Small fabricators who weld flanges, pipe stubs and bosses want even circular seams without turning the work by hand. We need a benchtop welding positioner with a torch arm.

1. Volume: 300 a year. Factory cost: at most 1,500 euros, controls included.
2. Work: 30 kg with the table level, 20 kg with it upright, centre of mass up to 30 mm off the turning axis.
3. Table: at least 280 mm across, at most 430 mm above the bench when level. It needs a free passage of at least 20 mm through its middle for purge gas. It takes M8 clamps and our 200 mm three-jaw chuck (back recess 80 H7, 6 mm deep; three M8 on a 104 mm circle).
4. Turning: endless, 0.2 to 10 rpm, 25 N m, with at most 0.5 mm of play at 80 mm radius.
5. Tilt: 0 to 90 degrees, set by hand with at most 60 N. It must hold 90 N m without power.
6. Torch: barrels of 20 to 35 mm, 2 kg with lead. Height setting of at least 350 mm, fine adjustment of at least 60 mm in two directions, and a powered lift of at least 60 mm for loading. Shops have air at 5 bar.
7. Welding current: 200 A, none of it through bearings.
8. Supply: 220 V single phase, at most 250 W. The emergency stop follows IEC 60204-1: it stops table and arc and clears the torch. Releasing it restarts nothing.
9. Surroundings: spatter, grinding dust, up to 35 °C.
10. Size: feet within 420 x 420 mm, bolted to the bench. At most 60 kg in all.
11. Maker: a general metalworking firm with machining, gear cutting, sheet work, welding and coating. Outside suppliers offer castings, forgings, mouldings, extrusions, heat treatment, plating and catalogue units.

---

**What the loads ask**

1. *Table torque.* Upright, 20 kg at 30 mm off centre needs 20 x 9.81 x 0.03 = 5.9 N m. The rest of the 25 N m covers starting, the seal, the current pick-up and dragging leads.

2. *Tilt moment.* The worst case is the table upright, with column and torch hanging out in front. I estimate 81 N m with 20 kg counted at the table face. I rate the tilt at 110 N m, which leaves 29 / (20 x 9.81) = 148 mm for the height of the work's centre above that face. The brief's 90 N m would leave 46 mm and rule out most 20 kg pieces in the chuck, whose body alone is 37 mm high.

**Where the torch stands**

3. *The column rides on the tilting head.* On the fixed stand it would be lighter to tilt. But the table face lies 94 mm from the tilt axis, so its centre moves 94 x 1.41 = 133 mm over 90 degrees, and every tilt would mean a new torch setting. The price is more tilt moment. The arm is 38.1 x 25.4 mm bar. About 9 kg at 0.4 m puts 35 N m on it, or 11 MPa beside an M8 thread.

4. *Stand.* Two uprights of 3.42 mm sheet, each with two folded flanges, stand on 38.1 mm square tubes, tied by two 15.9 mm rods. Plain 12 mm plates would weigh about 4 kg each and use up over half of the mass margin. Castings would need patterns; cut and folded sheet needs none, which suits the cost aim.

**Turning the table around an open middle**

5. *Drive beside the spindle.* A 30:1 worm gearbox directly on the spindle is simplest, but it fails three times:
   - its 14 mm bore blocks the purge passage;
   - it gives 22.5 N m at the motor current chosen below;
   - its 0.5 degrees of play is 0.7 mm at 80 mm radius.

   So it stands to one side and drives through spur gears of 24 and 72 teeth, module 2. The ratio becomes 90:1. The play is 0.5 / 3 + 0.11 = 0.28 degrees, or 0.4 mm.

6. *Motor.* 10 rpm asks for 900 rpm from an 86 mm stepper of 4.5 N m. I expect about 0.8 N m there: 0.8 x 90 x 0.58 = 42 N m at the table. The driver is held to 2 A, so a stall gives about 1.5 x 30 x 0.5 = 22.5 N m at the gearbox and 65 N m at the table. The 5.9 N m of an off-centre load leaves only 2 N m at the gearbox, which its worm should hold at rest. So I leave out a brake, and test this.

7. *Bought gearbox.* A sealed catalogue unit serves the cost aim better than a worm set and an oil-tight case of our own. Of the table's gearing we make only the greased spur pair, which runs under a sheet guard. Its lid lies 13 mm below the table, so M8 heads pass all round.

8. *Spindle.* C45, bored 25 mm, in two 6008 bearings 60 mm apart. The bore sets their size: the upper one sees roughly 1 kN. The motor fits under the deck between the spindle housing and the left cheek, which keeps the table low.

**Holding the tilt without power**

9. *Worm and sector.* Friction clamps on both pivots, 60 mm across, would need 110 / (2 x 0.3 x 0.021) = 9 kN each, and a greasy face would drop the work. I use a one-start worm of module 1.5 on a sector with a pitch of 120 teeth to the full circle, which takes 30 turns for 90 degrees.
   - Tooth force: 110 / 0.0901 = 1,220 N. A pitch of 96 teeth would make it 1,530 N, and the handle 58 N.
   - Lead angle: 3.1 degrees, which locks from a friction of about 0.05 up.
   - Handle: 1,220 x 14 x tan 9.2° / 60 = 46 N at a friction of 0.1.

10. *Hard teeth, no throat.* The sector is hobbed like a helical gear, which is cheap and forgives side setting, but contact is small. So the worm is case-hardened and the sector's teeth are induction hardened. Plain lithium EP grease is required, since MoS2 or PTFE would weaken the hold.

11. *Stops and pivots.* A 22 mm pin in a curved slot of the welded doubler ends the travel at 0 and 90 degrees. The 25 mm trunnions run in bronze bushes. Disc springs take out rattle.

**Bringing the torch to the seam**

12. *Lift.* A 25 mm cylinder with 75 mm stroke gives 206 N upward at 5 bar, about 165 N after seal friction, against some 50 N of moving weight. Its axis lies 45 mm from the rail's, so 245 N x 0.045 = 11 N m twists the guide. A 20 mm profile rail takes this on one carriage; plain bushes on rods would take it as edge load and wear loose. The slide leans 34° from the column, so its 75 mm take the torch 62 mm up and 42 mm back from the work. At 44° they would lift it only 54 mm, 6 mm short of the brief. The cylinder's end stop sets the arc length.

13. *Adjusters.* The bracket clamps anywhere along 437 mm of slotted column. Two rack adjusters give 69 and 82 mm. Their housings have crossing barrels and lugs, so they are investment cast in A356 and only bores, threads, rack ways and slits are cut. The upright one has a second clamp ring set to 40 N of drag, so the torch stays up while the lock is eased.

**Keeping 200 A and spatter out**

14. *Return.* A copper-graphite brush of 32 x 25 mm presses on a bright track under the table: 200 / 8 = 25 A/cm². Its brass holder stands on laminate, with insulated screws.

15. *Cabinet.* The controls stand apart, so that the user can place them clear of the swinging head. Vents would let in grinding dust, so the cabinet is shut. About 0.36 m² x 5 W/m²K x 20 K sheds the 35 W inside. The sockets have 7, 2, 5 and 3 poles, so no plug fits a wrong one.

16. *Stop.* A two-channel safety relay cuts the motor supply, the welder's start line and the valve, which springs back so that the air lifts the torch. A separate reset and a new start are needed.

**Making**

- Uprights, head, guard and cabinet: laser-cut, folded and welded. The head's spindle and gearbox pilots are bored in one clamping after welding, as they set the gear centres.
- Shafts, trunnions, spindle housing and pivot housings: turned. Gears: hobbed.
- Slide flange: faced and bored after welding, square to the rail.
- Bought: stepper, gearbox, bearings, chuck, rail, cylinder, valve, check valve, PLC, screen and safety relay.

**Assembly and service**

- Build the head: trunnions and sector, spindle housing, gearbox, spindle, pinion shaft, guard, brush.
- Close the uprights on the trunnions and tighten the tie rods. Add pivot discs, then worm and hand wheel. The play in the block screws' holes sets the mesh.
- Add arm, table, chuck, column, slide and torch clamp.
- The motor lead has slack for the whole tilt; the air tubes hang in a loop for the whole height setting.
- The brush lifts out upward once the table is off and its pigtail is unscrewed. The cabinet opens by four front screws.

**Check against the brief**

- Cost: not costed; every piece must be priced at 300 a year and the sum held against 1,500 euros before release. Folded sheet, the bought gearbox and the plain hobbed sector serve it.
- Work of 30 kg with the table level: to be tested. Work of 20 kg upright: met by calculation, provided the tilt passes its holding test and the work's centre lies up to (110 - 81) / (20 x 9.81) = 148 mm above the table; missed above that, as it exceeds 110 N m.
- Table 315 mm across, face at 386 mm, passage 25 mm, chuck or M8 clamps: met; the chuck covers the clamps' slots.
- Endless turning: met. Play: 0.4 mm by calculation, to be measured, as any play in the keys comes on top. Speed and 25 N m: to be tested.
- Tilt of 90 degrees: met. Holding 110 N m and 46 N on the handle: to be tested, as both hang on friction.
- Height setting 437 mm, adjusters 69 and 82 mm: met. Lift: met, with 75 x cos 34° = 62 mm. Barrels of 20 to 35 mm and the hold on a 2 kg torch: to be tested.
- 200 A past the bearings: insulated path provided; heating and stray current to be tested.
- 220 V: met. Power: met; the 150 VA and 36 W supplies draw (150 + 36) / 0.85 = 219 W at full load. Stop circuit: to be tested.
- Spatter, dust and 35 °C: to be tested; the cabinet may reach 55 °C inside, so the ratings of driver, PLC, screen and supplies must be checked for that, and the cabinet enlarged if one falls short.
- Feet 374 x 353 mm, with four holes for M8 bench bolts: met. Mass about 52 kg, an estimate: to be weighed.

Still open: a stall loads the gearbox to 22.5 N m against its nominal 20. Its maker must confirm that load at welding speed, or we need a driver that can be set below 2 A.

A trade-off I accept: without an encoder, lost steps go unseen.

One I don't accept: without air, the torch would sink to its stop, perhaps on a hand that is loading work. So a pilot-operated check valve on the cylinder's lifting port holds it up until pressure at the lowering port opens it. It traps pressure, so it has a bleed for service.

**Next**

1. Pull off the air hose with the torch raised, and see that it stays up. Release waits for this.
2. Ask the buyer how high the centre of 20 kg work lies. Above 148 mm, the tilt needs a larger worm and sector.

design.py (build123d, millimetres) builds the pieces and their assembly, and ends with product, the parts list, where each made piece names the folder of its shop programs. Its other words: bodies: what moves as one, the first standing still; joins: how the copies of a body hold; joints: a tree, each at 0 in the pose drawn; stops: copies that meet at the end of a range; couples: gears, screws, belts and cables; cables: drawn only; order: each copy with the way it comes from, and how far; show: about six seconds of the product at work; carries: the load of its use; yearly: how many are made in a year; spec: the ratings, loads, sizes and flows of such a product; drives: what moves each axis; tools: tool points with their payload; unit: two parts of one bought reducer or screw. Part 1 of 4:

FILE: design.py
"""Benchtop welding positioner, 30 kg class: tilting rotary table, air torch slide and PLC cabinet."""

import math
from collections import namedtuple
from functools import cache

from build123d import *


X, Y, Z = (1, 0, 0), (0, 1, 0), (0, 0, 1)
NX, NY, NZ = (-1, 0, 0), (0, -1, 0), (0, 0, -1)
PITCH = {3: 0.5, 4: 0.7, 5: 0.8, 6: 1, 8: 1.25}  # ISO metric coarse
CLEAR = {3: 3.4, 4: 4.5, 5: 5.5, 6: 6.6, 8: 9}  # ISO 273 medium
LEAD_IN = 0.5
EDGE_BREAK = 0.2  # brushed by hand on the cut edges of pieces that are too large for the tumbler
BEARING_FIT = 0.01  # k5 journal, N7 seat
PIN_FIT = 0.02
PRESS_FIT = 0.04
RUNNING_FIT = 0.09  # half of it is left when the bush is pressed in
PILOT_FIT = 0.03
SECTOR_FIT = 0.08  # on the trunnion's neck: the dowel beside it may lie 0.04 off its place

# A hole: mouth, direction, diameter, depth; "drill", "flat" (counterbore), "ream", "bore" or "tap"; whether it goes through; its countersink.
Bore = namedtuple("Bore", "at way d depth kind through sink", defaults=("drill", True, 0))
# A turned shape along z: where it starts, then (diameter, z at which that step ends) outside and in the bore.
Turned = namedtuple("Turned", "start outside bore", defaults=((),))
Gear = namedtuple("Gear", "module teeth width helix backlash", defaults=(0, 0.12))


def polar(radius, angle):
    return radius * math.cos(math.radians(angle)), radius * math.sin(math.radians(angle))


def circle_of(radius, count, first=0):
    return [polar(radius, first + 360 * k / count) for k in range(count)]


def fitted(at, way, d, depth, kind="bore", through=True):
    """A bored or reamed hole with a lead-in."""
    return Bore(at, way, d, depth, kind, through, d + 2 * LEAD_IN)


def pitch_radius(gear):
    return gear.module * gear.teeth / math.cos(math.radians(gear.helix)) / 2


# ---- Stand
PIVOT_Y, PIVOT_Z, TILT = 14, 292, 27
PLATE = 3.42  # 10 gauge: uprights, head and pads
FOOT_X, FOOT_LENGTH, FOOT_TUBE, FOOT_WALL, FOOT_CORNER = 157.5, 374, 38.1, 2.5, 3.5
PAD_LENGTH, PAD_WIDTH, ANCHOR_Y = 46, 38, 170
FOOT_TOP = PLATE + FOOT_TUBE
FOOT_HOLES = [Bore((0, y, 0), Z, CLEAR[8], FOOT_WALL) for y in (-ANCHOR_Y, ANCHOR_Y)]
UPRIGHT_X, UPRIGHT_CROWN, UPRIGHT_FLANGE = 150, 47, 17.5
UPRIGHT_FRONT, UPRIGHT_REAR, UPRIGHT_LEAN = -34, 142, 8
FRONT_FLANGE_TOP, REAR_FLANGE_LENGTH = 266, 282
ROD_D, ROD_PLACES = 15.875, [(2, 65), (112, 65)]
TIE_ROD = Turned(0, [(ROD_D, 2 * UPRIGHT_X)])
TIE_ROD_HOLES = [Bore((0, 0, z), way, 8, 16, "tap", False) for z, way in ((0, Z), (2 * UPRIGHT_X, NZ))]

# ---- Tilt pivots; z runs outward from the upright's inner face
JOURNAL_D, BUSH_D, PIVOT_SPIGOT, PIVOT_RING, PIVOT_NECK = 25, 30, 38, 72, -4
PIVOT_FACE, BUSH_COLLAR, BUSH_END, END_FLOAT = PLATE + 7, 2, 10, 0.2
PIVOT_SCREWS = circle_of(27, 3, 90)
PIVOT_HOUSING = Turned(PIVOT_NECK, [(PIVOT_SPIGOT, PLATE), (PIVOT_RING, PIVOT_FACE)], [(BUSH_D, PIVOT_FACE)])
PIVOT_HOLES = [Bore((x, y, PLATE), Z, 5, PIVOT_FACE - PLATE, "tap") for x, y in PIVOT_SCREWS]
PIVOT_BUSH = Turned(PIVOT_NECK - BUSH_COLLAR, [(34, PIVOT_NECK), (BUSH_D + PRESS_FIT, BUSH_END)], [(JOURNAL_D, BUSH_END)])
FRICTION_T, FRICTION_D, DISC_D, DISC_T = 1, 60, 62, 4.76
DISC_SPRING_D, DISC_SPRING_T, DISC_SPRING_FITTED = 41.5, 0.5, 0.7  # 1.4 high when free: 110 N on each washer takes the rattle out of the tilt, and drags 1.5 N m
FRICTION_GAP, FRICTION_BORE = FRICTION_T + DISC_SPRING_FITTED, JOURNAL_D + 0.5

# ---- Head; its origin is where the tilt axis crosses the spindle
HEAD_LEFT, HEAD_RIGHT, HEAD_HALF, DECK, SKIRT = -133, 95, 65, 34, -25
UNDER_DECK, HEAD_INNER, DECK_FLAT = DECK - PLATE, HEAD_HALF - PLATE, HEAD_HALF - 2 * PLATE
REAR_STUB, REAR_WALL, RELIEF, TONGUE_X, TONGUE_Y = -112, 19.5, 4, -88, 114
CHEEK_T, TRUNNION_PILOT, TRUNNION_FLANGE, TRUNNION_NECK = 6.35, 20, 58, 33
TRUNNION_SCREWS, TRUNNION_DOWEL = circle_of(23, 4, 45), (0, 23)
CHEEK_HOLES = [
    fitted((0, 0, CHEEK_T), NZ, TRUNNION_PILOT, CHEEK_T, "ream"),
    *[Bore((0, y, CHEEK_T), NZ, 6, CHEEK_T, "ream") for y in (TRUNNION_DOWEL[1], -TRUNNION_DOWEL[1])],
    *[Bore((x, y, CHEEK_T), NZ, 6, CHEEK_T, "tap") for x, y in TRUNNION_SCREWS],
]
APRON_T, APRON_BOTTOM, APRON_TOP, APRON_LEG, APRON_FLOOR_X, APRON_REAR = 1.9, -45, 24, (-120, 82), -17, (24, 82, 0)
CLINCH_HOLE = {4: 5.4, 5: 6.4}
APRON_SCREWS = [((x, -HEAD_HALF, z), Y) for x in (-57, 57) for z in (17, -10)] + [((x, HEAD_HALF, -10), NY) for x in (36, 70)]
APRON_HOLES = [Bore(tuple(Vector(at) + Vector(way) * PLATE), way, CLINCH_HOLE[4], APRON_T) for at, way in APRON_SCREWS]

# ---- Tilt worm: module 1.5, one right-hand start; at a lead angle of 3 degrees it locks itself
WORM_MODULE, WORM_D, WORM_NECK, WORM_BACKLASH = 1.5, 28, 19.6, 0.2
WORM_LEAD, WORM_TIP, WORM_ROOT = math.pi * WORM_MODULE, WORM_D + 2 * WORM_MODULE, WORM_D - 2.5 * WORM_MODULE
WORM_ANGLE = math.degrees(math.atan(WORM_MODULE / WORM_D))
WORM_GROOVE = WORM_LEAD / 2 + WORM_BACKLASH - (WORM_D - WORM_ROOT) * math.tan(math.radians(20))

# ---- Tilt drive, 120:1
# Worm and teeth are both hard, and run in plain lithium EP grease: one with MoS2 or PTFE would weaken the worm's hold
SECTOR = Gear(WORM_MODULE, 120, 12.7, WORM_ANGLE)  # hobbed as a helical gear, without a throat
SECTOR_X, SECTOR_SPAN, SECTOR_HUB, MESH_ANGLE = 117.5, (-87.5, 32.5), 30, 17
TILT_CENTRES = pitch_radius(SECTOR) + WORM_D / 2
GROOVE_AT = WORM_LEAD * math.remainder((TILT - MESH_ANGLE) * SECTOR.teeth / 360, 1)  # where the worm's groove takes the sector's nearest tooth
TILT_TRAVEL = 90
DOUBLER_T, DOUBLER_HALF, DOUBLER_BAND, DOUBLER_RISE = 6.35, 58, 41, 18  # takes the worm's thrust and the stop's blow off the upright's thin web; the blocks' seat rises to meet the stop's band
STOP_RADIUS, STOP_SHANK, STOP_D = 53, 20, 22  # the pin takes the hand wheel's force and the work's weight together
STOP_SLOT = STOP_D + 2.5  # the welded doubler may lie 0.85 off the pin's path
STOP_PLACE = polar(STOP_RADIUS, MESH_ANGLE - TILT_TRAVEL / 2)
STOP_PIN = Turned(0.2 - SECTOR.width, [(STOP_SHANK + PRESS_FIT, 0), (STOP_D, UPRIGHT_X - SECTOR_X - SECTOR.width / 2 - 1)])
TILT_THREAD, TILT_SHOULDER, HAND_WHEEL_AT, HAND_WHEEL_HUB, TILT_FLAT = 20, 45, 116, 24, 4
CRANK_RADIUS = 60  # the handle passes the arm with room for a finger (ISO 13854)
TILT_WORM = Turned(-55, [(12 + BEARING_FIT, -TILT_SHOULDER), (16, -34), (WORM_NECK, -TILT_THREAD), (WORM_TIP, TILT_THREAD), (WORM_NECK, 34),
                         (16, TILT_SHOULDER), (12 + BEARING_FIT, 55), (11.8, HAND_WHEEL_AT), (9.97, HAND_WHEEL_AT + HAND_WHEEL_HUB)])
BLOCK_AT, BLOCK_T, BLOCK_NOSE, BLOCK_BASE, BLOCK_REACH, BLOCK_LIP = 43, 13, 20, 46, UPRIGHT_X - DOUBLER_T - SECTOR_X, 24
BLOCK_SEAT, BLOCK_SEAT_DEPTH, BLOCK_SCREW = 28, TILT_SHOULDER + 8 - BLOCK_AT, 15  # angular contact bearings 7001 AC, face to face
BLOCK_BORES = [Bore((0, 0, 0), Z, BLOCK_LIP, BLOCK_T), fitted((0, 0, 0), Z, BLOCK_SEAT - BEARING_FIT, BLOCK_SEAT_DEPTH, through=False)]
BLOCK_HOLES = [Bore((BLOCK_REACH, y, BLOCK_T / 2), NX, 6, 12, "tap", False) for y in (-BLOCK_SCREW, BLOCK_SCREW)]
BLOCK_SCREWS = [(end * (BLOCK_AT + BLOCK_T / 2), side * BLOCK_SCREW) for end in (-1, 1) for side in (-1, 1)]  # along and across the worm; the play of their holes sets the mesh


def trunnion_shape(cheek, flange):
    """z runs outward from the cheek, which stands at this distance from the middle."""
    upright = UPRIGHT_X - cheek
    return Turned(-5, [(TRUNNION_PILOT - 0.02, 0), (TRUNNION_FLANGE, flange), (TRUNNION_NECK - SECTOR_FIT, upright + PIVOT_BUSH.start - END_FLOAT),
                       (JOURNAL_D - RUNNING_FIT, upright + PIVOT_FACE + FRICTION_GAP)])


def trunnion_holes(shape):
    flange = shape.outside[1][1]
    return [Bore((0, 0, shape.outside[-1][1]), NZ, 8, 14, "tap", False), Bore((*TRUNNION_DOWEL, flange), NZ, 6 - PIN_FIT, flange, "ream"),
            *[Bore((x, y, flange), NZ, CLEAR[6], flange) for x, y in TRUNNION_SCREWS]]


LEFT_FLANGE, RIGHT_FLANGE = 6, SECTOR_X - SECTOR.width / 2 - HEAD_RIGHT
LEFT_TRUNNION, RIGHT_TRUNNION = trunnion_shape(-HEAD_LEFT, LEFT_FLANGE), trunnion_shape(HEAD_RIGHT, RIGHT_FLANGE)
SECTOR_HOLES = [fitted((0, 0, -SECTOR.width / 2), Z, TRUNNION_NECK, SECTOR.width), Bore((*TRUNNION_DOWEL, -SECTOR.width / 2), Z, 6, SECTOR.width, "ream"),
                *[Bore((x, y, -SECTOR.width / 2), Z, CLEAR[6], SECTOR.width) for x, y in TRUNNION_SCREWS], fitted((*STOP_PLACE, -SECTOR.width / 2), Z, STOP_SHANK, SECTOR.width)]

# ---- Table drive: stepper, sealed worm gearbox 30:1, greased spur pair 3:1
# Play at the table: 0.5 degrees / 3 from the gearbox and 0.11 from the spur pair, or 0.4 mm at R80
PINION, TABLE_GEAR, PINION_X, PINION_Z = Gear(2, 24, 16, 0, 0.07), Gear(2, 72, 12.7, 0, 0.07), -53, 61
PINION_Y = math.sqrt((pitch_radius(PINION) + pitch_radius(TABLE_GEAR)) ** 2 - PINION_X ** 2)
MOTOR_SIZE, MOTOR_CORNER, MOTOR_LENGTH, MOTOR_SPIGOT, MOTOR_PATTERN, MOTOR_SHAFT, MOTOR_Z = 85.5, 5, 78, 73, 69.6, 14, -13  # NEMA 34
MOTOR_SCREWS = [(sx * MOTOR_PATTERN / 2, sy * MOTOR_PATTERN / 2) for sx in (-1, 1) for sy in (-1, 1)]
GEARBOX_RATIO, GEARBOX_CENTRES, GEARBOX_INPUT, GEARBOX_BODY = 30, 30, 55, (57, 40, 28)  # NMRV030, from the middle of its wheel
GEARBOX_FACE, GEARBOX_SPIGOT, GEARBOX_HUB, GEARBOX_BORE, GEARBOX_SCREWS = 29, 55, 31.5, 14, circle_of(32.5, 4, 45)
GEARBOX_HOLES = [*[Bore((x, y, GEARBOX_FACE), NZ, 6, 11) for x, y in GEARBOX_SCREWS], *[Bore((x - GEARBOX_CENTRES, -GEARBOX_INPUT, z), Y, 6, 10) for x, z in MOTOR_SCREWS]]
ADAPTER_PILOT, ADAPTER_HEAD_DEPTH, ADAPTER_SCREWS, ADAPTER_T = 27, 8, circle_of(21, 4), UNDER_DECK - MOTOR_Z - GEARBOX_FACE
ADAPTER = Turned(UNDER_DECK - ADAPTER_T, [(80, UNDER_DECK), (ADAPTER_PILOT - PILOT_FIT, UNDER_DECK + 3)], [(GEARBOX_SPIGOT, UNDER_DECK - ADAPTER_T + 3), (21, UNDER_DECK + 3)])
ADAPTER_HOLES = [*[Bore((x, y, UNDER_DECK), NZ, CLEAR[6], ADAPTER_T) for x, y in GEARBOX_SCREWS], *[Bore((x, y, UNDER_DECK), NZ, 6, ADAPTER_T - 3, "tap") for x, y in ADAPTER_SCREWS],
                 *[Bore((x, y, UNDER_DECK), NZ, 11, ADAPTER_HEAD_DEPTH, "flat", False) for x, y in GEARBOX_SCREWS]]
PINION_BORE, PINION_HUB, PINION_SEAT_Z = 15, -19, 2  # the hub's end and the washer's seat, from the middle of the teeth
PINION_BLANK = Turned(PINION_HUB, [(30, -PINION.width / 2), (2 * (pitch_radius(PINION) + PINION.module), PINION.width / 2)], [(PINION_BORE, PINION_SEAT_Z), (24, PINION.width / 2)])
MOTOR_KEY, WHEEL_KEY, PINION_KEY = (5, 14, 3), (5, 40, 3), (5, 18, 3)  # DIN 6885: width, length, depth in the shaft; a stalled motor puts 115 MPa on the pinion's
PINION_SHAFT = Turned(MOTOR_Z - GEARBOX_HUB + 0.5, [(GEARBOX_BORE - 0.02, MOTOR_Z + GEARBOX_HUB), (20, PINION_Z + PINION_HUB), (PINION_BORE - 0.02, PINION_Z + PINION_SEAT_Z - 0.3)])
PINION_SHAFT_HOLES = [Bore((0, 0, z), way, 6, 12, "tap", False) for z, way in ((PINION_SHAFT.start, Z), (PINION_SHAFT.outside[-1][1], NZ))]
SHAFT_KEYS = [(WHEEL_KEY, GEARBOX_BORE, MOTOR_Z), (PINION_KEY, PINION_BORE, PINION_Z + (PINION_HUB + PINION_SEAT_Z) / 2)]

# ---- Spindle and table
TABLE_D, TABLE_TOP, TABLE_T, TABLE_PILOT, SPINDLE_BORE, SPINDLE_FLANGE = 315, 94, 9, 40, 25, 86
TABLE_UNDER = TABLE_TOP - TABLE_T
SPINDLE_BEARINGS = (-30, 30)  # 6008: the outer rings are pressed in, the inner rings slide on (h5) and the nut clamps them with their spacer
BEARING_SPACER = Turned(SPINDLE_BEARINGS[0] + 15, [(48, SPINDLE_BEARINGS[1])], [(40.1, SPINDLE_BEARINGS[1])])
HOUSING_D, HOUSING_FLANGE, HOUSING_TOP, HOUSING_SCREWS = 78, DECK + 9, 53, circle_of(47, 4, 45)  # countersunk from below, flush over the motor
SPINDLE_HOUSING = Turned(SPINDLE_BEARINGS[0], [(HOUSING_D - 0.05, DECK), (106, HOUSING_FLANGE), (80, HOUSING_TOP)],
                         [(68 - BEARING_FIT, SPINDLE_BEARINGS[0] + 15), (62, SPINDLE_BEARINGS[1]), (68 - BEARING_FIT, HOUSING_TOP)])
HOUSING_HOLES = [Bore((x, y, HOUSING_FLANGE), NZ, 5, HOUSING_FLANGE - DECK, "tap") for x, y in HOUSING_SCREWS]
GEAR_TOP, GEAR_BORE, SPINDLE_END, SPINDLE_RELIEF, NUT_PITCH = PINION_Z + TABLE_GEAR.width / 2, 48, -41, (-32, -28), 1.5  # M40 x 1.5
SPINDLE = Turned(SPINDLE_END, [(40, SPINDLE_RELIEF[0]), (37.6, SPINDLE_RELIEF[1]), (40 - BEARING_FIT, SPINDLE_BEARINGS[1] + 15), (GEAR_BORE - PILOT_FIT, GEAR_TOP),
                               (SPINDLE_FLANGE, TABLE_UNDER), (TABLE_PILOT - PILOT_FIT, TABLE_UNDER + 5)], [(SPINDLE_BORE, TABLE_UNDER + 5)])
GEAR_SCREWS, TABLE_SCREWS, GEAR_HEAD_DEPTH = circle_of(34, 3), circle_of(34, 6, 30), 7
SPINDLE_HOLES = [*[Bore((x, y, TABLE_UNDER), NZ, CLEAR[6], TABLE_UNDER - GEAR_TOP) for x, y in GEAR_SCREWS],
                 *[Bore((x, y, TABLE_UNDER), NZ, 6, TABLE_UNDER - GEAR_TOP, "tap") for x, y in TABLE_SCREWS],
                 *[Bore((x, y, TABLE_UNDER), NZ, 11, GEAR_HEAD_DEPTH, "flat", False) for x, y in GEAR_SCREWS]]
GEAR_HOLES = [Bore((x, y, TABLE_GEAR.width / 2), NZ, 6, TABLE_GEAR.width, "tap") for x, y in GEAR_SCREWS]
CHUCK_SCREWS, JAW_ANGLES = circle_of(52, 3), (60, 180, 300)
TABLE = Turned(-TABLE_T, [(TABLE_D, 0)], [(TABLE_PILOT, 0)])
TABLE_RINGS, RING_WIDTH = (83, 108, 133), 1.2  # centring rings
TABLE_SLOT = (66, 102, CLEAR[8])  # three slots for M8; the bolts go in from below, in front of the guard
BOLT_ROOM = 13  # free all round under the slots, for an M8 head or nut on its washer (9.6 at most)
TABLE_HOLES = [*[Bore((x, y, 0), NZ, CLEAR[6], TABLE_T, sink=13.44) for x, y in TABLE_SCREWS], *[Bore((x, y, 0), NZ, 8, TABLE_T, "tap") for x, y in CHUCK_SCREWS]]
MESH_LINE = math.degrees(math.atan2(PINION_Y, PINION_X))
TABLE_ANGLE = 15
PINION_ANGLE = MESH_LINE + 180 + (180 + (MESH_LINE - TABLE_ANGLE) * TABLE_GEAR.teeth) / PINION.teeth
CHUCK_D, CHUCK_HUB, CHUCK_BORE, CHUCK_UNDER, CHUCK_FACE, CHUCK_RIB, JAW_WIDTH, JAW_NOSE, LEVER_REACH = 200, 130, 70, 16, 32, 37, 18, 12, 184
CHUCK_GRIP, JAW_STEP, JAW_TOP = 17, (52, 44), 61
CHUCK_RECESS, REGISTER_SUNK = (80, 6), 0.5  # H7, in its back
REGISTER_T = CHUCK_RECESS[1] - REGISTER_SUNK
SCROLL_FEED = 0.1  # mm of jaw for a degree of the levers
CHUCK_REGISTER = Turned(-4, [(TABLE_PILOT - PILOT_FIT, 0), (CHUCK_RECESS[0] + PRESS_FIT, REGISTER_T)], [(SPINDLE_BORE, REGISTER_T)])  # stays in the chuck, and centres it in the table's bore

# ---- Gear guard: a cap of wall, lid and two ears, which keeps spatter out of the teeth
GUARD_T, GUARD_R, GUARD_LOBE, GUARD_LOBE_R, GUARD_SEAM = 1.52, 77, (PINION_X, PINION_Y), 30, 0.2
GUARD_HEIGHT = TABLE_UNDER - BOLT_ROOM - GUARD_T - DECK
GUARD_SPREAD = math.degrees(math.acos((GUARD_R - GUARD_LOBE_R) / math.hypot(*GUARD_LOBE)))  # so far to each side of the lobe the straights touch both rounds
GUARD_EAR_REACH, GUARD_EAR_HALF, GUARD_CHORD, GUARD_PLAY = 20, 8, 54, 0.7
GUARD_EARS = [Rot(0, 0, angle) * Pos(GUARD_R + GUARD_EAR_REACH, along, DECK) for angle, along in ((MESH_LINE + GUARD_SPREAD, -51), (-30, 0))]

# ---- Welding return
BRUSH_X, BRUSH_WIDTH, BRUSH_DEPTH, BRUSH_HEIGHT = -105, 32, 25, 30  # 25 A/cm2 at 200 A, on a bright track from R115 to R156
INSULATOR_T, HOLDER_T, HOLDER_SPAN, SHELF_SPAN, SHELF_END = 2, 6, (-2, 68), (30, 42), 106
HOLDER_SIDES, LEG_X, LEG_WIDTH, LEG_TOP = (-127, -99), -120.5, 13, 25  # all that is live keeps 4 of air to gearbox, deck and guard
HOLDER_FRONT = HEAD_HALF + INSULATOR_T
HOLDER_SCREWS, SLEEVE_D, GUIDE_Y, LUG_Y, LUG_Z = (5, 19), 7, 87, 77, 36
HOLDER_HOLES = [*[Bore((LEG_X, HOLDER_FRONT + HOLDER_T, z), NY, SLEEVE_D, HOLDER_T) for z in HOLDER_SCREWS],
                Bore((BRUSH_X, GUIDE_Y, SHELF_SPAN[0]), Z, 6 - PIN_FIT, SHELF_SPAN[1] - SHELF_SPAN[0], "ream"),
                Bore((HOLDER_SIDES[0], LUG_Y, LUG_Z), X, 6, 15, "tap", False), Bore((LEG_X, SHELF_END, LUG_Z), NY, 5, 9, "tap", False)]
SPRING_D, SPRING_WIRE, SPRING_COILS, SPRING_FREE, SPRING_FITTED = 10, 1, 5, 21, TABLE_UNDER - BRUSH_HEIGHT - SHELF_SPAN[1]

# ---- Arm and column
SEAT_T, SEAT_FRONT, SEAT_END, ARM_SCREWS = 15.88, 44, 175, (136, 163)
SEAT_NECK = PINION_X + GEARBOX_BODY[1] + 2
ARM_WIDTH, ARM_T, ARM_SPAN, ARM_TOP = 38.1, 25.4, (124, 398), UNDER_DECK - SEAT_T
COLUMN_Y, COLUMN_LENGTH, COLUMN_GRID, CAP_T = 352, 480, 40, 4
SLOT_WIDTH, SLOT_LIP, LIP_ROUND, SLOT_CHAMBER, SLOT_DEPTH, CORE_D = 8.2, 4.3, 0.5, 20, 12, 6.8  # 40 series, slot 8
COLUMN_CORES = (-COLUMN_GRID / 2, COLUMN_GRID / 2)
PEG_LENGTH, PEG_BLADE = 10, 2  # the cap's rear peg is a blade across its core, so the cores' distance may vary
COLUMN_HOLES = [Bore((0, y, 0), Z, 8, 22, "tap", False) for y in COLUMN_CORES]
CLIP_YS, CLIP_DROP, CLIP_LOOP = (200, 310), 19, (0, 9, 3.5)  # for the valve's lead, on the arm's right side
ARM_HOLES = [*[Bore((0, y, 0), NZ, 8, ARM_T, "tap") for y in ARM_SCREWS], *[Bore((0, COLUMN_Y + y, 0), NZ, CLEAR[8], ARM_T) for y in COLUMN_CORES],
             *[Bore((ARM_WIDTH / 2, y, -CLIP_DROP), NX, 4, 8, "tap", False) for y in CLIP_YS]]
SEAT_HOLES = [Bore((0, y, SEAT_T), NZ, CLEAR[8], SEAT_T) for y in ARM_SCREWS]
HOUSING_SINKS = [Bore((x, y, UNDER_DECK), Z, CLEAR[5], PLATE, sink=11.2) for x, y in HOUSING_SCREWS]
DECK_HOLES = [
    *HOUSING_SINKS,
    *[Bore((PINION_X + x, PINION_Y + y, DECK), NZ, CLEAR[6], PLATE) for x, y in ADAPTER_SCREWS],
    *[Bore(tuple(ear.position), NZ, 6, PLATE, "tap") for ear in GUARD_EARS],
    *[Bore(at, way, CLEAR[4], PLATE) for at, way in APRON_SCREWS],
    *[Bore((LEG_X, HEAD_HALF, z), NY, CLINCH_HOLE[5], PLATE) for z in HOLDER_SCREWS],
]
DECK_BORES = [fitted((0, 0, DECK), NZ, HOUSING_D, PLATE), fitted((PINION_X, PINION_Y, DECK), NZ, ADAPTER_PILOT, PLATE)]  # they set the spur pair's centres
SPARE_HOLE = (-112, -22)

# ---- Air slide; its origin lies on the column's left face, z along the stroke
SLIDE_Z, SLIDE_ANGLE, STROKE = 380, -34, 75
SLIDE_T, SLIDE_HALF, SLIDE_SPAN, SLIDE_FLANGE_T, SLIDE_NOSE, CYLINDER_X, CYLINDER_NOSE = 12.7, 33, (-130, 56.5), 9.53, 22, -66, 22
NOSE_SEAT = Bore((CYLINDER_X, 0, SLIDE_FLANGE_T), NZ, 35, 0.8, "flat", False)  # faced and bored after welding, square to the rail's seat
NOSE_GRIP = SLIDE_FLANGE_T - NOSE_SEAT.depth
NOSE_BORE = fitted((CYLINDER_X, 0, NOSE_GRIP), NZ, CYLINDER_NOSE + 0.2, NOSE_GRIP)  # ISO 6432 nose, M22 x 1.5
ROD_HOLE = 11.5  # the rod finds its own line in the carrier before its nuts are locked
CLAMP_Y, CLAMP_HEAD_DEPTH, SPARE_Z = 24, 6.7, -74  # two screws into T-slot nuts
CLAMP_Z = (COLUMN_GRID / 2 - CLAMP_Y * math.cos(math.radians(SLIDE_ANGLE))) / -math.sin(math.radians(SLIDE_ANGLE))
CLAMP_SCREWS = [(-CLAMP_Y, -CLAMP_Z), (CLAMP_Y, CLAMP_Z)]
RAIL_SPAN, RAIL_SCREWS, RAIL_WIDTH, RAIL_HEIGHT = (SLIDE_SPAN[0], 45), (-103, -43, 17), 20, 17.5  # HGR20
CARRIAGE_Z, CARRIAGE_HEIGHT, CARRIAGE_LENGTH = -13, 30, 77.5  # HGW20CC
CARRIAGE_SCREWS = [(y, CARRIAGE_Z + z) for y in (-26.5, 26.5) for z in (-20, 20)]
SLIDE_HOLES = [*[Bore((-SLIDE_T, 0, z), X, 5, SLIDE_T, "tap") for z in RAIL_SCREWS],
               *[Bore((-SLIDE_T, y, z), X, CLEAR[6], SLIDE_T) for y, z in CLAMP_SCREWS + [(-CLAMP_Y, SPARE_Z), (CLAMP_Y, SPARE_Z)]],
               *[Bore((-SLIDE_T, y, z), X, 11, CLAMP_HEAD_DEPTH, "flat", False) for y, z in CLAMP_SCREWS]]
CARRIER_BACK = -SLIDE_T - CARRIAGE_HEIGHT
CARRIER_T, CARRIER_SPAN, CARRIER_FLANGE_T, CARRIER_NOSE, BOSS_D, BOSS_END, BAR_Z = 8, (-46, 36), 7, 16, 42, -85, -20
CARRIER_FACE, BAR_SET_SCREWS = CARRIER_BACK - CARRIER_T, (-62, -77)
CROSS_BORE, UPRIGHT_BORE, BAR_FIT = 28, 19, 0.08
CARRIER_HOLES = [*[Bore((CARRIER_FACE, y, z), X, CLEAR[6], CARRIER_T) for y, z in CARRIAGE_SCREWS],
                 Bore((CYLINDER_X, 0, CARRIER_SPAN[1]), NZ, ROD_HOLE, CARRIER_FLANGE_T), fitted((BOSS_END, 0, BAR_Z), X, CROSS_BORE, CARRIER_BACK - BOSS_END)]
BOSS_HOLES = [Bore((x, 0, BAR_Z - BOSS_D / 2), Z, 6, (BOSS_D - CROSS_BORE) / 2 + 0.5, "tap") for x in BAR_SET_SCREWS]

# ---- Rack adjusters; each has its origin on the bar's axis, level with its pinion
KNOB_PINION = Gear(0.8, 17, 10, 0, 0.08)
RACK_WIDTH, RACK_HEIGHT, RACK_SINK, RACK_LAND, KEYWAY = 6.35, 5, 2, 10, 6.45
RACK_PITCH = math.pi * KNOB_PINION.module
CROSS_X, CROSS_BAR_SPAN, CROSS_BAR_BORE, CROSS_RACK_SPAN = -196, (-45, 153), 17.45, (-41, 103)
UPRIGHT_BAR_SPAN, UPRIGHT_RACK_SPAN = (-87, 101), (-55, 97)
CROSS_BAR = Turned(CROSS_BAR_SPAN[0], [(CROSS_BORE - BAR_FIT, CROSS_BAR_SPAN[1])], [(CROSS_BAR_BORE, CROSS_BAR_SPAN[1])])
UPRIGHT_BAR = Turned(UPRIGHT_BAR_SPAN[0], [(UPRIGHT_BORE - BAR_FIT, UPRIGHT_BAR_SPAN[1])])
CROSS_SLEEVE, CROSS_SLEEVE_SPAN, UPRIGHT_SLEEVE, UPRIGHT_SLEEVE_HALF = 40, (-17, 43), 28, 28
PINION_BOSS, PINION_SEAT, BOSS_MOUTH, BOSS_TAIL, KNOB_SHANK, KNOB_PIN_Z, KNOB_FLUTES = 22, 16, 17, 14, 8, 25, 8
LUG_R, LUG_PLACE, LUG_SPAN, LUG_T, LUG_RECESS, LUG_HEAD_DEPTH = 12.5, (-30, -30), (-9, 8), 16, 14.5, 7
LUG_ANGLE, LUG_FROM_BAR = 9, (29, 8)
LOCK_ANGLE, LOCK_X, LOCK_PAD, LOCK_LENGTH = 45, -3, 24, 20
EAR_Y, EAR_Z, EAR_R, EAR_HALF, SLIT = -20, 22, 6, 10, 3.2
RING_CUT_Z, RING_CUT, RING_ROOT = 13.6, 1.6, 7  # two saw cuts, to past the bar's axis, free the clamp rings from the pinion's boss
RACK_RELIEF, RACK_RELIEF_Y = 8, -10.7  # the rings close on the bar and stay clear of the rack
CAST_BLEND = 1.5


def rack_floor(bore):
    return bore / 2 - RACK_SINK


def pinion_offset(bore):
    return rack_floor(bore) + RACK_HEIGHT - KNOB_PINION.module + pitch_radius(KNOB_PINION)


def rack_screws(span):
    return span[0] + 4.5, span[1] - 4.5


def rack_gaps(span):
    return range(math.ceil((span[0] + RACK_LAND) / RACK_PITCH), math.floor((span[1] - RACK_LAND) / RACK_PITCH) + 1)


def rack_holes(span):
    return [Bore((x, 0, RACK_HEIGHT), NZ, CLEAR[3], RACK_HEIGHT) for x in rack_screws(span)]


CROSS_KEYWAY, UPRIGHT_KEYWAY = rack_floor(CROSS_BORE) + RACK_HEIGHT + 0.4, UPRIGHT_SLEEVE / 2 + 0.2
CROSS_BAR_HOLES = [Bore((x, 0, rack_floor(CROSS_BORE)), NZ, 3, 3.6, "tap") for x in rack_screws(CROSS_RACK_SPAN)]
SWIVEL_Z, SOCKET_TOP, SOCKET_PIN_Z = -99, 27, 19.5
UPRIGHT_BAR_HOLES = [*[Bore((x, 0, rack_floor(UPRIGHT_BORE)), NZ, 3, 6.5, "tap", False) for x in rack_screws(UPRIGHT_RACK_SPAN)],
                     Bore((SWIVEL_Z + SOCKET_PIN_Z, UPRIGHT_BORE / 2, 0), NY, 4 - PIN_FIT, UPRIGHT_BORE, "ream")]
LOCK_WAY = (0, -polar(1, LOCK_ANGLE)[1], -polar(1, LOCK_ANGLE)[0])
CROSS_HOUSING_HOLES = [
    fitted((0, -pinion_offset(CROSS_BORE), BOSS_MOUTH), NZ, PINION_SEAT, 22.5, "ream", False),
    Bore((LOCK_X, -LOCK_WAY[1] * LOCK_PAD, -LOCK_WAY[2] * LOCK_PAD), LOCK_WAY, 5, LOCK_PAD - CROSS_BORE / 2 + 0.5, "tap"),
    Bore((LUG_SPAN[0], *LUG_PLACE), X, CLEAR[8], LUG_SPAN[1] - LUG_SPAN[0]),
    fitted((CROSS_SLEEVE_SPAN[0], 0, 0), X, CROSS_BORE, CROSS_SLEEVE_SPAN[1] - CROSS_SLEEVE_SPAN[0]),
]
UPRIGHT_HOUSING_HOLES = [
    fitted((0, 0, -UPRIGHT_SLEEVE_HALF), Z, UPRIGHT_BORE, 2 * UPRIGHT_SLEEVE_HALF, "ream"),
    fitted((-BOSS_MOUTH, -pinion_offset(UPRIGHT_BORE), 0), X, PINION_SEAT, 22.5, "ream", False),
    Bore((LUG_T, *LUG_FROM_BAR), NX, 8, LUG_T, "tap"),
    Bore((2, -pinion_offset(UPRIGHT_BORE) - PINION_BOSS / 2, 0), Y, 3, 4),  # oil hole
    *[Bore((-EAR_HALF, EAR_Y, z), X, CLEAR[5], 2 * EAR_HALF) for z in (-EAR_Z, EAR_Z)],
]
KNOB_SHAFT = Turned(-KNOB_PINION.width / 2, [(2 * pitch_radius(KNOB_PINION) + 2 * KNOB_PINION.module, KNOB_PINION.width / 2), (KNOB_SHANK - 0.04, 32)])
KNOB_SHAFT_HOLES = [Bore((0, KNOB_SHANK / 2, KNOB_PIN_Z), NY, 3 - PIN_FIT, KNOB_SHANK, "ream")]
KNOB_BUSH = Turned(KNOB_PINION.width / 2 + END_FLOAT, [(PINION_SEAT + PRESS_FIT, BOSS_MOUTH), (18, BOSS_MOUTH + 3)], [(KNOB_SHANK, BOSS_MOUTH + 3)])
KNOB_HUB, KNOB_START, FLUTE_R, FLUTE_DEPTH = 15, BOSS_MOUTH + 3 + END_FLOAT, 10, 1.2
CROSS_KNOB, HEIGHT_KNOB = Turned(KNOB_START, [(KNOB_HUB, 52), (48, 64)]), Turned(KNOB_START, [(KNOB_HUB, 29), (40, 39)])
KNOB_HOLES = [fitted((0, 0, KNOB_START), Z, KNOB_SHANK, 12.5, "ream", False), Bore((0, KNOB_HUB / 2, KNOB_PIN_Z), NY, 3, KNOB_HUB, "ream")]

# ---- Swivel and torch clamp; the origin lies where the swivel's axis (y) crosses the bar's
SWIVEL_D, SOCKET_D, SOCKET_HALF, SOCKET_NECK, SOCKET_EAR = 16, 32, 16, 26, -22
SOCKET_HOLES = [fitted((0, SOCKET_HALF, 0), NY, SWIVEL_D, 2 * SOCKET_HALF, "ream"), Bore((EAR_HALF, 0, SOCKET_EAR), NX, CLEAR[5], 2 * EAR_HALF),
                Bore((SOCKET_NECK / 2, 0, SOCKET_PIN_Z), NX, 4, SOCKET_NECK, "ream"), fitted((0, 0, SOCKET_TOP), NZ, UPRIGHT_BORE, SOCKET_TOP + SWIVEL_Z - UPRIGHT_BAR_SPAN[0], through=False)]
SWIVEL_ANGLE, BARREL_D, BARREL_PIN_Y, SWIVEL_END = 46, 30, -26, -36
JAW_BACK, JAW_FACE, STRAP_FRONT, JAW_HALF, JAW_HEIGHT, VEE_HALF, VEE_DEPTH = -57, -74, -91, 36, 24, 14, 6.5  # for barrels of 20 to 35
JAW_BOLT, FORK, EYE_Y = 28, 6.6, -65.5
SWIVEL_PIN = Turned(SWIVEL_END, [(SWIVEL_D - 0.04, SOCKET_HALF + 0.1), (22, SOCKET_HALF + 4)])
SWIVEL_PIN_HOLES = [Bore((SWIVEL_D / 2, 0, BARREL_PIN_Y), NX, 4, SWIVEL_D, "ream")]
CLAMP_HOLES = [fitted((0, -SOCKET_HALF - 0.1, 0), NY, SWIVEL_D, 23, "ream", False), Bore((BARREL_D / 2, BARREL_PIN_Y, 0), NX, 4 - PIN_FIT, BARREL_D, "ream"),
               Bore((-JAW_BOLT, EYE_Y, JAW_HEIGHT / 2), NZ, 5 - PIN_FIT, JAW_HEIGHT, "ream"), Bore((JAW_BOLT, JAW_FACE, 0), Y, 5, JAW_BACK - JAW_FACE, "tap")]
STRAP_HOLES = [Bore((JAW_BOLT, STRAP_FRONT, 0), Y, CLEAR[5], JAW_FACE - STRAP_FRONT)]
STRAP_RECESS, STRAP_STEP = 8, (-19, -13)  # seats for the screw and the wing nut; 1.2 kN on each puts 60 MPa on the root of the vee

# ---- Cabinet; its origin lies in the middle of its underside
CABINET_AT, SKIN = (-356, 14, 12), 1.21
CAB_X, CAB_Y, CAB_HEIGHT, CAB_KNEE, CAB_FRONT = 136, 88, 346, 19, 272
SLOPE = math.degrees(math.atan2(CAB_HEIGHT - CAB_FRONT, CAB_KNEE + CAB_Y))
RETURN_WIDTH, RETURN_TOP, LIP_DEPTH, TRAY_SIDE, TRAY_FRONT = 18, 248, 16, 22, 34
COVER_SCREWS = [(-106, 263), (106, 263), (-126, 24), (126, 24)]
SIDE_SCREW, TAPPING_PILOT, SMALL_PILOT, INLET_PILOT = (77, 13), 3.2, 2.7, 2.2
PANEL_Y, SOCKET_HEIGHTS, INLET_Z, INLET_CUT, INLET_SCREWS = 48, [261 - 38.5 * k for k in range(4)], 68, (27.5, 47.5), (-20, 20)
SOCKET_POLES = (7, 2, 5, 3)  # pendant, valve, motor, welder: each takes only its own plug
INLET_TABS = [(9, 18), (2, 18), (9, -14)]  # live, neutral, earth
SCREEN_AT, SCREEN_SIZE, SCREEN_BODY, STOP_AT = (-25, 65), (160, 122), (136, 100), (108, 96)
SCREEN_SCREWS = [(x, y) for x in (-74, 74) for y in (-40, 40)]
HANDLE_Y, HANDLE_HALF, HANDLE_HEIGHT, HANDLE_SCREW = 38, 106, 50, 90
CABINET_FEET = [(x, y) for x in (-112, 112) for y in (-68, 75)]  # the rear pair stands at the very edge, against a push on the stop button
TRANSFORMER_AT, TRANSFORMER_STUDS, TRANSFORMER_HEIGHT = (40, -42), [(x, y) for x in (-40, 40) for y in (-31, 31)], 96
MOUNT_T, MOUNT_OUTLINE, STANDOFFS, STANDOFF_LENGTH = 1.52, (-106, 26, 124, 254), [(x, z) for x in (-96, 110) for z in (136, 243)], 8
MOUNT_FACE, EARTH_STUD = CAB_Y - STANDOFF_LENGTH - MOUNT_T, (-112, -30)
SHELL_STUD, COVER_STUD, STUD_FLANGE = (-40, 160), (-60, 110), 1  # earth studs, welded on inside
DRIVER_AT, FILTER_AT, DIN_Z, DIN_SPAN = (26, 79), (-82, 72), 190, (-102, 122)
DRIVER_EARS, FILTER_EARS = [(-80, 0), (80, 0)], [(0, -37), (0, 37)]
DIN_SCREWS = [(-90, DIN_Z), (110, DIN_Z)]
DEVICE_SCREWS = [(at[0] + x, at[1] + z) for at, ears in ((DRIVER_AT, DRIVER_EARS), (FILTER_AT, FILTER_EARS)) for x, z in ears]
TERMINAL_X, CONTROL_SUPPLY_X, PLC_X, SAFETY_X, RELAY_XS = -74, -36, 21, 71, (91, 108)
VALVE_Z, REGULATOR_Z, VALVE_SCREWS = 220, 70, (-12, 12)  # on the column's right face


# ==== Features ====

BASE = (Align.CENTER, Align.CENTER, Align.MIN)


def facing(at, way, x=None):
    """A place at this point whose z points this way."""
    return Plane(origin=at, z_dir=way, x_dir=x).location


def rod(at, way, d, length, mode=Mode.ADD):
    with Locations(facing(at, way)):
        Cylinder(d / 2, length, align=BASE, mode=mode)


def block(x0, y0, z0, x1, y1, z1, mode=Mode.ADD):
    with Locations(((x0 + x1) / 2, (y0 + y1) / 2, (z0 + z1) / 2)):
        Box(abs(x1 - x0), abs(y1 - y0), abs(z1 - z0), mode=mode)


def outline(points, plane=Plane.XY):
    """A sketch through these corners; a third number rounds the corner."""
    with BuildSketch(plane) as sketch:
        with BuildLine():
            Polyline(*[p[:2] for p in points], close=True)
        make_face()
        for x, y, radius in (p for p in points if len(p) == 3):
            fillet(sketch.vertices().sort_by_distance((x, y, 0))[0], radius)
    return sketch.sketch


def prism(points, plane, length, mode=Mode.ADD):
    extrude(outline(points, plane), length, dir=plane.z_dir, mode=mode)


def rectangle(x0, y0, x1, y1, radius=0):
    return [(x, y, radius) if radius else (x, y) for x, y in ((x0, y0), (x1, y0), (x1, y1), (x0, y1))]


def nose(centre, radius, base, half):
    """Corners of a lug along x: a round nose about centre, with tangents to a base of this half width."""
    reach = abs(base - centre)
    side = math.atan2(half, reach) + math.acos(radius / math.hypot(reach, half))
    way = math.copysign(1, base - centre)
    return [(base, -half), (centre + way * radius * math.cos(side), -radius * math.sin(side)), (centre - way * radius, 0),
            (centre + way * radius * math.cos(side), radius * math.sin(side)), (base, half)]


def lug(corners, plane, root=None):
    """The sketch of such a lug; root carries its base on to that x."""
    with BuildSketch(plane) as sketch:
        with BuildLine():
            ThreePointArc(*corners[1:4])
            Polyline(corners[3], corners[4], *([(root, corners[4][1]), (root, corners[0][1])] if root is not None else []), corners[0], corners[1])
        make_face()
    return sketch.sketch


def blind_depth(bore):
    """How far the drill's full diameter goes in a blind hole."""
    return bore.depth + (3 * PITCH[bore.d] if bore.kind == "tap" else 0.6 if bore.kind == "ream" else 0)


def drill_size(bore):
    if bore.kind == "tap":
        return round(bore.d - PITCH[bore.d] + 0.01, 1)
    if bore.kind == "bore" or bore.kind == "ream" and bore.d > 13:
        return round(bore.d) - 0.5
    return round(bore.d - 0.2, 1) if bore.kind == "ream" else bore.d


def drill(bores):
    for bore in bores:
        rod(bore.at, bore.way, bore.d, bore.depth, Mode.SUBTRACT)
        if not bore.through and bore.kind in ("tap", "ream"):
            rod(bore.at, bore.way, drill_size(bore), blind_depth(bore), Mode.SUBTRACT)
        if bore.sink:
            with Locations(facing(bore.at, bore.way)):
                Cone(bore.sink / 2, bore.d / 2, (bore.sink - bore.d) / 2, align=BASE, mode=Mode.SUBTRACT)


def half_section(shape, lead_in=LEAD_IN):
    """The (r, z) corners of a turned shape, up the outside and down the bore, with its outer corners chamfered."""
    def side(steps):
        starts = [shape.start] + [z for _, z in steps]
        return [(d / 2, z) for (d, end), start in zip(steps, starts) for z in (start, end)]

    corners, points = side(shape.outside) + side(shape.bore or [(0, shape.outside[-1][1])])[::-1], []
    for a, b, c in zip(corners[-1:] + corners[:-1], corners, corners[1:] + corners[:1]):
        before, after = math.dist(a, b), math.dist(b, c)
        size = min(lead_in, *[length if length < 0.45 else length / 2 for length in (before, after)])
        if b[0] > 0 and (b[0] - a[0]) * (c[1] - b[1]) > (b[1] - a[1]) * (c[0] - b[0]):
            points += [tuple(q + (p - q) * size / length for p, q in zip(other, b)) for other, length in ((a, before), (c, after))]
        else:
            points.append(b)
    return [p for p, q in zip(points, points[1:] + points[:1]) if math.dist(p, q) > 1e-6]


def turn(shape, lead_in=LEAD_IN, mode=Mode.ADD):
    revolve(outline(half_section(shape, lead_in), Plane.XZ), Axis.Z, mode=mode)


def flange(plane, a, b, angle, thickness, points):
    """Bends a flange from the edge a to b of a sheet that lies on plane, toward the left of that edge; inside radius one thickness.
    points: its outline, along the edge from a and away from the bend. Returns the flange's plane."""
    start, end, up = plane.from_local_coords(a), plane.from_local_coords(b), plane.z_dir
    along = (end - start).normalized()
    axis = Axis(start + up * (2 * thickness if angle > 0 else -thickness), along * math.copysign(1, angle))
    revolve(Face(Wire.make_polygon([start, end, end + up * thickness, start + up * thickness])), axis, abs(angle))
    side = Plane(axis.position + (start - axis.position).rotate(axis, abs(angle)), x_dir=along, z_dir=up.rotate(axis, abs(angle)))
    prism(points, side, thickness)
    return side


def tooth_gap(gear, angle):
    """Both involute flanks of the gap that is centred on this angle, each from its root outward."""
    pitch, helix = pitch_radius(gear), math.radians(gear.helix)
    pressure = math.atan(math.tan(math.radians(20)) / math.cos(helix))
    base, root, tip = pitch * math.cos(pressure), pitch - 1.25 * gear.module, pitch + 1.1 * gear.module
    involute = lambda radius: math.tan(roll := math.acos(min(base / radius, 1))) - roll
    half = lambda radius: math.degrees(math.pi / 2 / gear.teeth + gear.backlash / 2 / pitch + involute(radius) - involute(pitch))
    start = max(base, root + 0.25 * gear.module)
    radii = [start + (tip - start) * k / 4 for k in range(5)]
    return [[polar(root, angle + way * (half(start) - math.degrees(0.12 * gear.module / root))), *[polar(r, angle + way * half(r)) for r in radii]] for way in (-1, 1)]


def teeth_sketch(gear, z):
    """The wheel's outline at this height; at z = 0 a tooth stands on +x."""
    twist = math.degrees(z * math.tan(math.radians(gear.helix)) / pitch_radius(gear))
    step = 360 / gear.teeth
    gaps = [tooth_gap(gear, twist + step * (k + 0.5)) for k in range(gear.teeth)]
    with BuildSketch(Plane.XY.offset(z)) as sketch:
        with BuildLine():
            for k, (falling, rising) in enumerate(gaps):
                Spline(*falling[:0:-1])
                Polyline(falling[1], falling[0], rising[0], rising[1])
                Spline(*rising[1:])
                ThreePointArc(rising[-1], polar(pitch_radius(gear) + 1.1 * gear.module, twist + step * (k + 1)), gaps[(k + 1) % gear.teeth][0][-1])
        make_face()
    return sketch.sketch


def teeth(gear):
    """Cuts the teeth in a blank."""
    if gear.helix:
        loft([teeth_sketch(gear, way * (gear.width / 2 + 0.2)) for way in (-1, 1)], ruled=True, mode=Mode.INTERSECT)
    else:
        extrude(teeth_sketch(gear, -2 * gear.width), 4 * gear.width, dir=Z, mode=Mode.INTERSECT)


def blank_of(gear, bore=0):
    return Turned(-gear.width / 2, [(2 * (pitch_radius(gear) + gear.module), gear.width / 2)], [(bore, gear.width / 2)])


def keyway_depth(key, bore):
    return bore / 2 - key[2] + key[0] + 0.3


def keyway(key, bore, z0, z1):
    block(0, -key[0] / 2, z0, keyway_depth(key, bore), key[0] / 2, z1, Mode.SUBTRACT)


def worm_thread(half_length):
    """Cuts the thread; at z = GROOVE_AT its groove faces +x."""
    outer = WORM_TIP / 2 + 0.3
    mouth = WORM_GROOVE / 2 + (outer - WORM_ROOT / 2) * math.tan(math.radians(20))
    section = Face(Wire.make_polygon([(WORM_ROOT / 2, 0, -WORM_GROOVE / 2), (outer, 0, -mouth), (outer, 0, mouth), (WORM_ROOT / 2, 0, WORM_GROOVE / 2)]))
    groove = Solid.sweep(section, Wire([Edge.make_helix(WORM_LEAD, WORM_LEAD, WORM_D / 2)]), is_frenet=True)
    turns = math.ceil((half_length + abs(GROOVE_AT) + mouth) / WORM_LEAD - 0.5)
    for k in range(-turns - 1, turns):
        add(Pos(0, 0, GROOVE_AT + (k + 0.5) * WORM_LEAD) * Rot(0, 0, 180) * groove, mode=Mode.SUBTRACT)


def cast_barrel(at, way, d, length, seated=False):
    """A cast cylinder with rounded rims; a seated one has a square foot."""
    plane = Plane(origin=at, z_dir=way)
    side = Plane(origin=at, x_dir=plane.x_dir, z_dir=-plane.y_dir)
    revolve(outline([(0, 0), (d / 2, 0) if seated else (d / 2, 0, CAST_BLEND), (d / 2, length, CAST_BLEND), (0, length)], side), Axis(at, way))


def inside_corners(solid):
    def is_hollow(edge):
        normals = [face.normal_at(edge @ 0.5) for face in solid.faces() if edge in face.edges()]
        across = normals[0] - normals[-1]
        return across.length > 0.3 and all(solid.is_inside(edge @ 0.5 + across.normalized() * step) for step in (-0.05, 0.05))

    return solid.edges().filter_by(is_hollow)


def hexagon(across, z0, z1):
    prism(circle_of(across / math.sqrt(3), 6), Plane.XY.offset(z0), z1 - z0)


# ==== Stand ====


def make_foot():
    with BuildPart() as foot:
        with BuildSketch(Plane.XZ):
            with Locations((0, FOOT_TUBE / 2)):
                RectangleRounded(FOOT_TUBE, FOOT_TUBE, FOOT_CORNER)
                RectangleRounded(FOOT_TUBE - 2 * FOOT_WALL, FOOT_TUBE - 2 * FOOT_WALL, FOOT_CORNER - FOOT_WALL, mode=Mode.SUBTRACT)
        extrude(amount=FOOT_LENGTH / 2, both=True)
        toe = FOOT_LENGTH / 2
        prism([(-toe - 1, -1), (toe + 1, -1), (0, toe)], Plane.YZ.offset(-FOOT_TUBE), 2 * FOOT_TUBE, Mode.INTERSECT)
        fillet(foot.faces().filter_by(lambda f: abs(f.normal_at().Y) > 0.5).edges(), EDGE_BREAK)
        drill(FOOT_HOLES)
    return foot.part


def make_foot_pad():
    with BuildPart() as pad:
        toe = FOOT_LENGTH / 2 - ANCHOR_Y
        prism(rectangle(-PAD_WIDTH / 2, toe - PAD_LENGTH, PAD_WIDTH / 2, toe, 4), Plane.XY, PLATE)
        Hole(CLEAR[8] / 2)
    return pad.part


def worm_point(along, across=0):
    """(y, z) of a point of the tilt worm's frame."""
    (ay, az), (cy, cz) = polar(along, MESH_ANGLE), polar(across - TILT_CENTRES, MESH_ANGLE + 90)
    return PIVOT_Y + ay + cy, PIVOT_Z + az + cz

def upright(extra_holes):
    """A web with two stiffening flanges; x runs to the rear, y up."""
    front, top, reach = UPRIGHT_FRONT + 2 * PLATE, PIVOT_Z + UPRIGHT_CROWN, UPRIGHT_FLANGE - 2 * PLATE
    heel = (UPRIGHT_REAR - 2 * PLATE, FOOT_TOP)
    lean = math.tan(math.radians(UPRIGHT_LEAN))
    shoulder = tuple(a + b for a, b in zip(heel, polar(REAR_FLANGE_LENGTH, 90 + UPRIGHT_LEAN)))
    brow = PIVOT_Y - UPRIGHT_CROWN
    prism([(front, FOOT_TOP), heel, (heel[0] - lean * (top - FOOT_TOP), top, 12), (brow, top, UPRIGHT_CROWN), (brow, FRONT_FLANGE_TOP + RELIEF),
           (front + 2, FRONT_FLANGE_TOP + RELIEF, 1.5), (front + 2, FRONT_FLANGE_TOP, 1.5), (front, FRONT_FLANGE_TOP)], Plane.XY, PLATE)
    length = FRONT_FLANGE_TOP - FOOT_TOP
    flange(Plane.XY, (front, FOOT_TOP), (front, FRONT_FLANGE_TOP), 90, PLATE, [(0, 0), (length, 0), (length, reach, 3), (0, reach)])
    flange(Plane.XY, shoulder, heel, 90, PLATE, [(0, 0), (REAR_FLANGE_LENGTH, 0), (REAR_FLANGE_LENGTH, reach), (0, reach, 3)])
    holes = [((PIVOT_Y, PIVOT_Z), PIVOT_SPIGOT + 0.3), *[((PIVOT_Y + x, PIVOT_Z + y), CLEAR[5]) for x, y in PIVOT_SCREWS], *[(at, CLEAR[8]) for at in ROD_PLACES]]
    drill([Bore((*at, 0), Z, d, PLATE) for at, d in holes + extra_holes])


def make_right_upright():
    with BuildPart() as right:
        upright([(worm_point(*at), CLEAR[6]) for at in BLOCK_SCREWS])
    return right.part


def make_left_upright():
    with BuildPart() as left:
        upright([])
        mirror(about=Plane.XY, mode=Mode.REPLACE)
    return left.part


def turned_piece(shape, holes=(), lead_in=LEAD_IN):
    with BuildPart() as piece:
        turn(shape, lead_in)
        drill(holes)
    return piece.part


def make_tie_rod():
    return turned_piece(TIE_ROD, TIE_ROD_HOLES)


def make_pivot_housing():
    return turned_piece(PIVOT_HOUSING, PIVOT_HOLES)


def make_pivot_bush():
    return turned_piece(PIVOT_BUSH)


def ring(outer, inner, thickness):
    with BuildPart() as piece:
        with BuildSketch():
            Circle(outer / 2)
            Circle(inner / 2, mode=Mode.SUBTRACT)
        extrude(amount=thickness)
    return piece.part


def make_friction_washer():
    return ring(FRICTION_D, FRICTION_BORE, FRICTION_T)


def make_pivot_disc():
    return ring(DISC_D, CLEAR[8], DISC_T)


# ==== Tilt drive ====


def make_stop_pin():
    return turned_piece(STOP_PIN)


def make_doubler():
    """Its origin lies on the tilt axis, x along the worm; the ends of its slot stop the table level and upright."""
    half = TILT_TRAVEL / 2 - math.degrees((STOP_SLOT - STOP_D) / 2 / STOP_RADIUS)
    track = Edge.make_circle(STOP_RADIUS, start_angle=-90 - half, end_angle=-90 + half)
    with BuildPart() as doubler:
        with BuildSketch():
            SlotArc(track, DOUBLER_BAND)
            with Locations((0, DOUBLER_RISE / 2 - TILT_CENTRES)):
                RectangleRounded(2 * DOUBLER_HALF, BLOCK_BASE + 4 + DOUBLER_RISE, 3)
            SlotArc(track, STOP_SLOT, mode=Mode.SUBTRACT)
        extrude(amount=DOUBLER_T)
        drill([Bore((x, y - TILT_CENTRES, 0), Z, CLEAR[6], DOUBLER_T) for x, y in BLOCK_SCREWS])
    return doubler.part


def make_worm_block():
    with BuildPart() as bearer:
        extrude(lug(nose(0, BLOCK_NOSE, BLOCK_REACH, BLOCK_BASE / 2), Plane.XY), BLOCK_T, dir=Z)
        drill(BLOCK_BORES + BLOCK_HOLES)
    return bearer.part


def make_tilt_worm():
    with BuildPart() as worm:
        turn(TILT_WORM)
        worm_thread(TILT_THREAD)
        block(TILT_FLAT, -6, HAND_WHEEL_AT + 4, 6, 6, HAND_WHEEL_AT + HAND_WHEEL_HUB - 6, Mode.SUBTRACT)
    return worm.part


def sector_blank():
    """A fan with a round hub."""
    with BuildSketch(Plane.XY.offset(-SECTOR.width / 2)) as blank:
        with BuildLine():
            rim = CenterArc((0, 0), pitch_radius(SECTOR) + SECTOR.module, SECTOR_SPAN[0], SECTOR_SPAN[1] - SECTOR_SPAN[0])
            Polyline(rim @ 1, (0, 0), rim @ 0)
        make_face()
        Circle(SECTOR_HUB)
        fillet([v for v in blank.vertices() if abs(math.hypot(v.X, v.Y) - SECTOR_HUB) < 0.01 and any(math.dist((v.X, v.Y), polar(SECTOR_HUB, a)) < 0.01 for a in SECTOR_SPAN)], 12)
    return blank.sketch


def make_tilt_sector():
    with BuildPart() as sector:
        extrude(sector_blank(), SECTOR.width, dir=Z)
        teeth(SECTOR)
        drill(SECTOR_HOLES)
    return sector.part


def make_left_trunnion():
    return turned_piece(LEFT_TRUNNION, trunnion_holes(LEFT_TRUNNION))


def make_right_trunnion():
    return turned_piece(RIGHT_TRUNNION, trunnion_holes(RIGHT_TRUNNION))


# ==== Head ====


def make_head_channel():
    deck, drop = Plane.XY.offset(UNDER_DECK), DECK - 2 * PLATE - SKIRT
    right, notch = REAR_WALL - RELIEF, DECK_FLAT - 2
    with BuildPart() as channel:
        prism([(HEAD_LEFT, -DECK_FLAT), (HEAD_RIGHT, -DECK_FLAT), (HEAD_RIGHT, DECK_FLAT), (REAR_WALL, DECK_FLAT), (REAR_WALL, notch, 1.5), (right, notch, 1.5),
               (right, TONGUE_Y, 10), (TONGUE_X, TONGUE_Y, 34), (TONGUE_X, notch, 8), (REAR_STUB, notch, 1.5), (REAR_STUB, DECK_FLAT),
               (HEAD_LEFT, DECK_FLAT)], deck, PLATE)
        for start, end, y in ((HEAD_RIGHT, HEAD_LEFT, -DECK_FLAT), (HEAD_LEFT, REAR_STUB, DECK_FLAT), (REAR_WALL, HEAD_RIGHT, DECK_FLAT)):
            flange(deck, (start, y), (end, y), -90, PLATE, rectangle(0, 0, abs(end - start), drop))
        drill([Bore((*SPARE_HOLE, DECK), NZ, 7, PLATE), *DECK_BORES, *DECK_HOLES])
    return channel.part


def make_cheek():
    """x points down, y to the rear."""
    with BuildPart() as cheek:
        prism([(-SKIRT, -HEAD_INNER), (-SKIRT, HEAD_INNER), (-UNDER_DECK, HEAD_INNER, PLATE + 0.5), (-UNDER_DECK, -HEAD_INNER, PLATE + 0.5)], Plane.XY, CHEEK_T)
        drill(CHEEK_HOLES)
    return cheek.part


def make_arm_seat():
    half, cheek = ARM_WIDTH / 2, HEAD_RIGHT - CHEEK_T
    with BuildPart() as seat:
        prism([(SEAT_NECK, SEAT_FRONT, 3), (cheek, SEAT_FRONT), (cheek, DECK_FLAT), (half, DECK_FLAT, 2), (half, SEAT_END, 5), (-half, SEAT_END, 5),
               (-half, ARM_SPAN[0] + 4, 5), (SEAT_NECK, ARM_SPAN[0] - 4, 8)], Plane.XY, SEAT_T)
        drill(SEAT_HOLES)
    return seat.part


def guard_outline(inset=0):
    with BuildSketch() as sketch:
        with BuildLine():
            large = CenterArc((0, 0), GUARD_R - inset, MESH_LINE + GUARD_SPREAD, 360 - 2 * GUARD_SPREAD)
            small = CenterArc(GUARD_LOBE, GUARD_LOBE_R - inset, MESH_LINE - GUARD_SPREAD, 2 * GUARD_SPREAD)
            Line(large @ 1, small @ 0)
            Line(small @ 1, large @ 0)
        make_face()
    return sketch.sketch


def make_gear_guard():
    seam = Vector(*GUARD_LOBE) / 2 + Vector(*polar((GUARD_R + GUARD_LOBE_R) / 2, MESH_LINE - GUARD_SPREAD))
    with BuildPart() as guard:
        with BuildSketch():
            add(guard_outline())
            add(guard_outline(GUARD_T), mode=Mode.SUBTRACT)
            with Locations(seam):
                Rectangle(4 * GUARD_T, GUARD_SEAM, rotation=MESH_LINE - GUARD_SPREAD, mode=Mode.SUBTRACT)
        extrude(amount=GUARD_HEIGHT)
    return guard.part


def make_guard_lid():
    with BuildPart() as lid:
        extrude(guard_outline(), GUARD_T, dir=Z)
        Hole(SPINDLE_FLANGE / 2 + 1)
    return lid.part
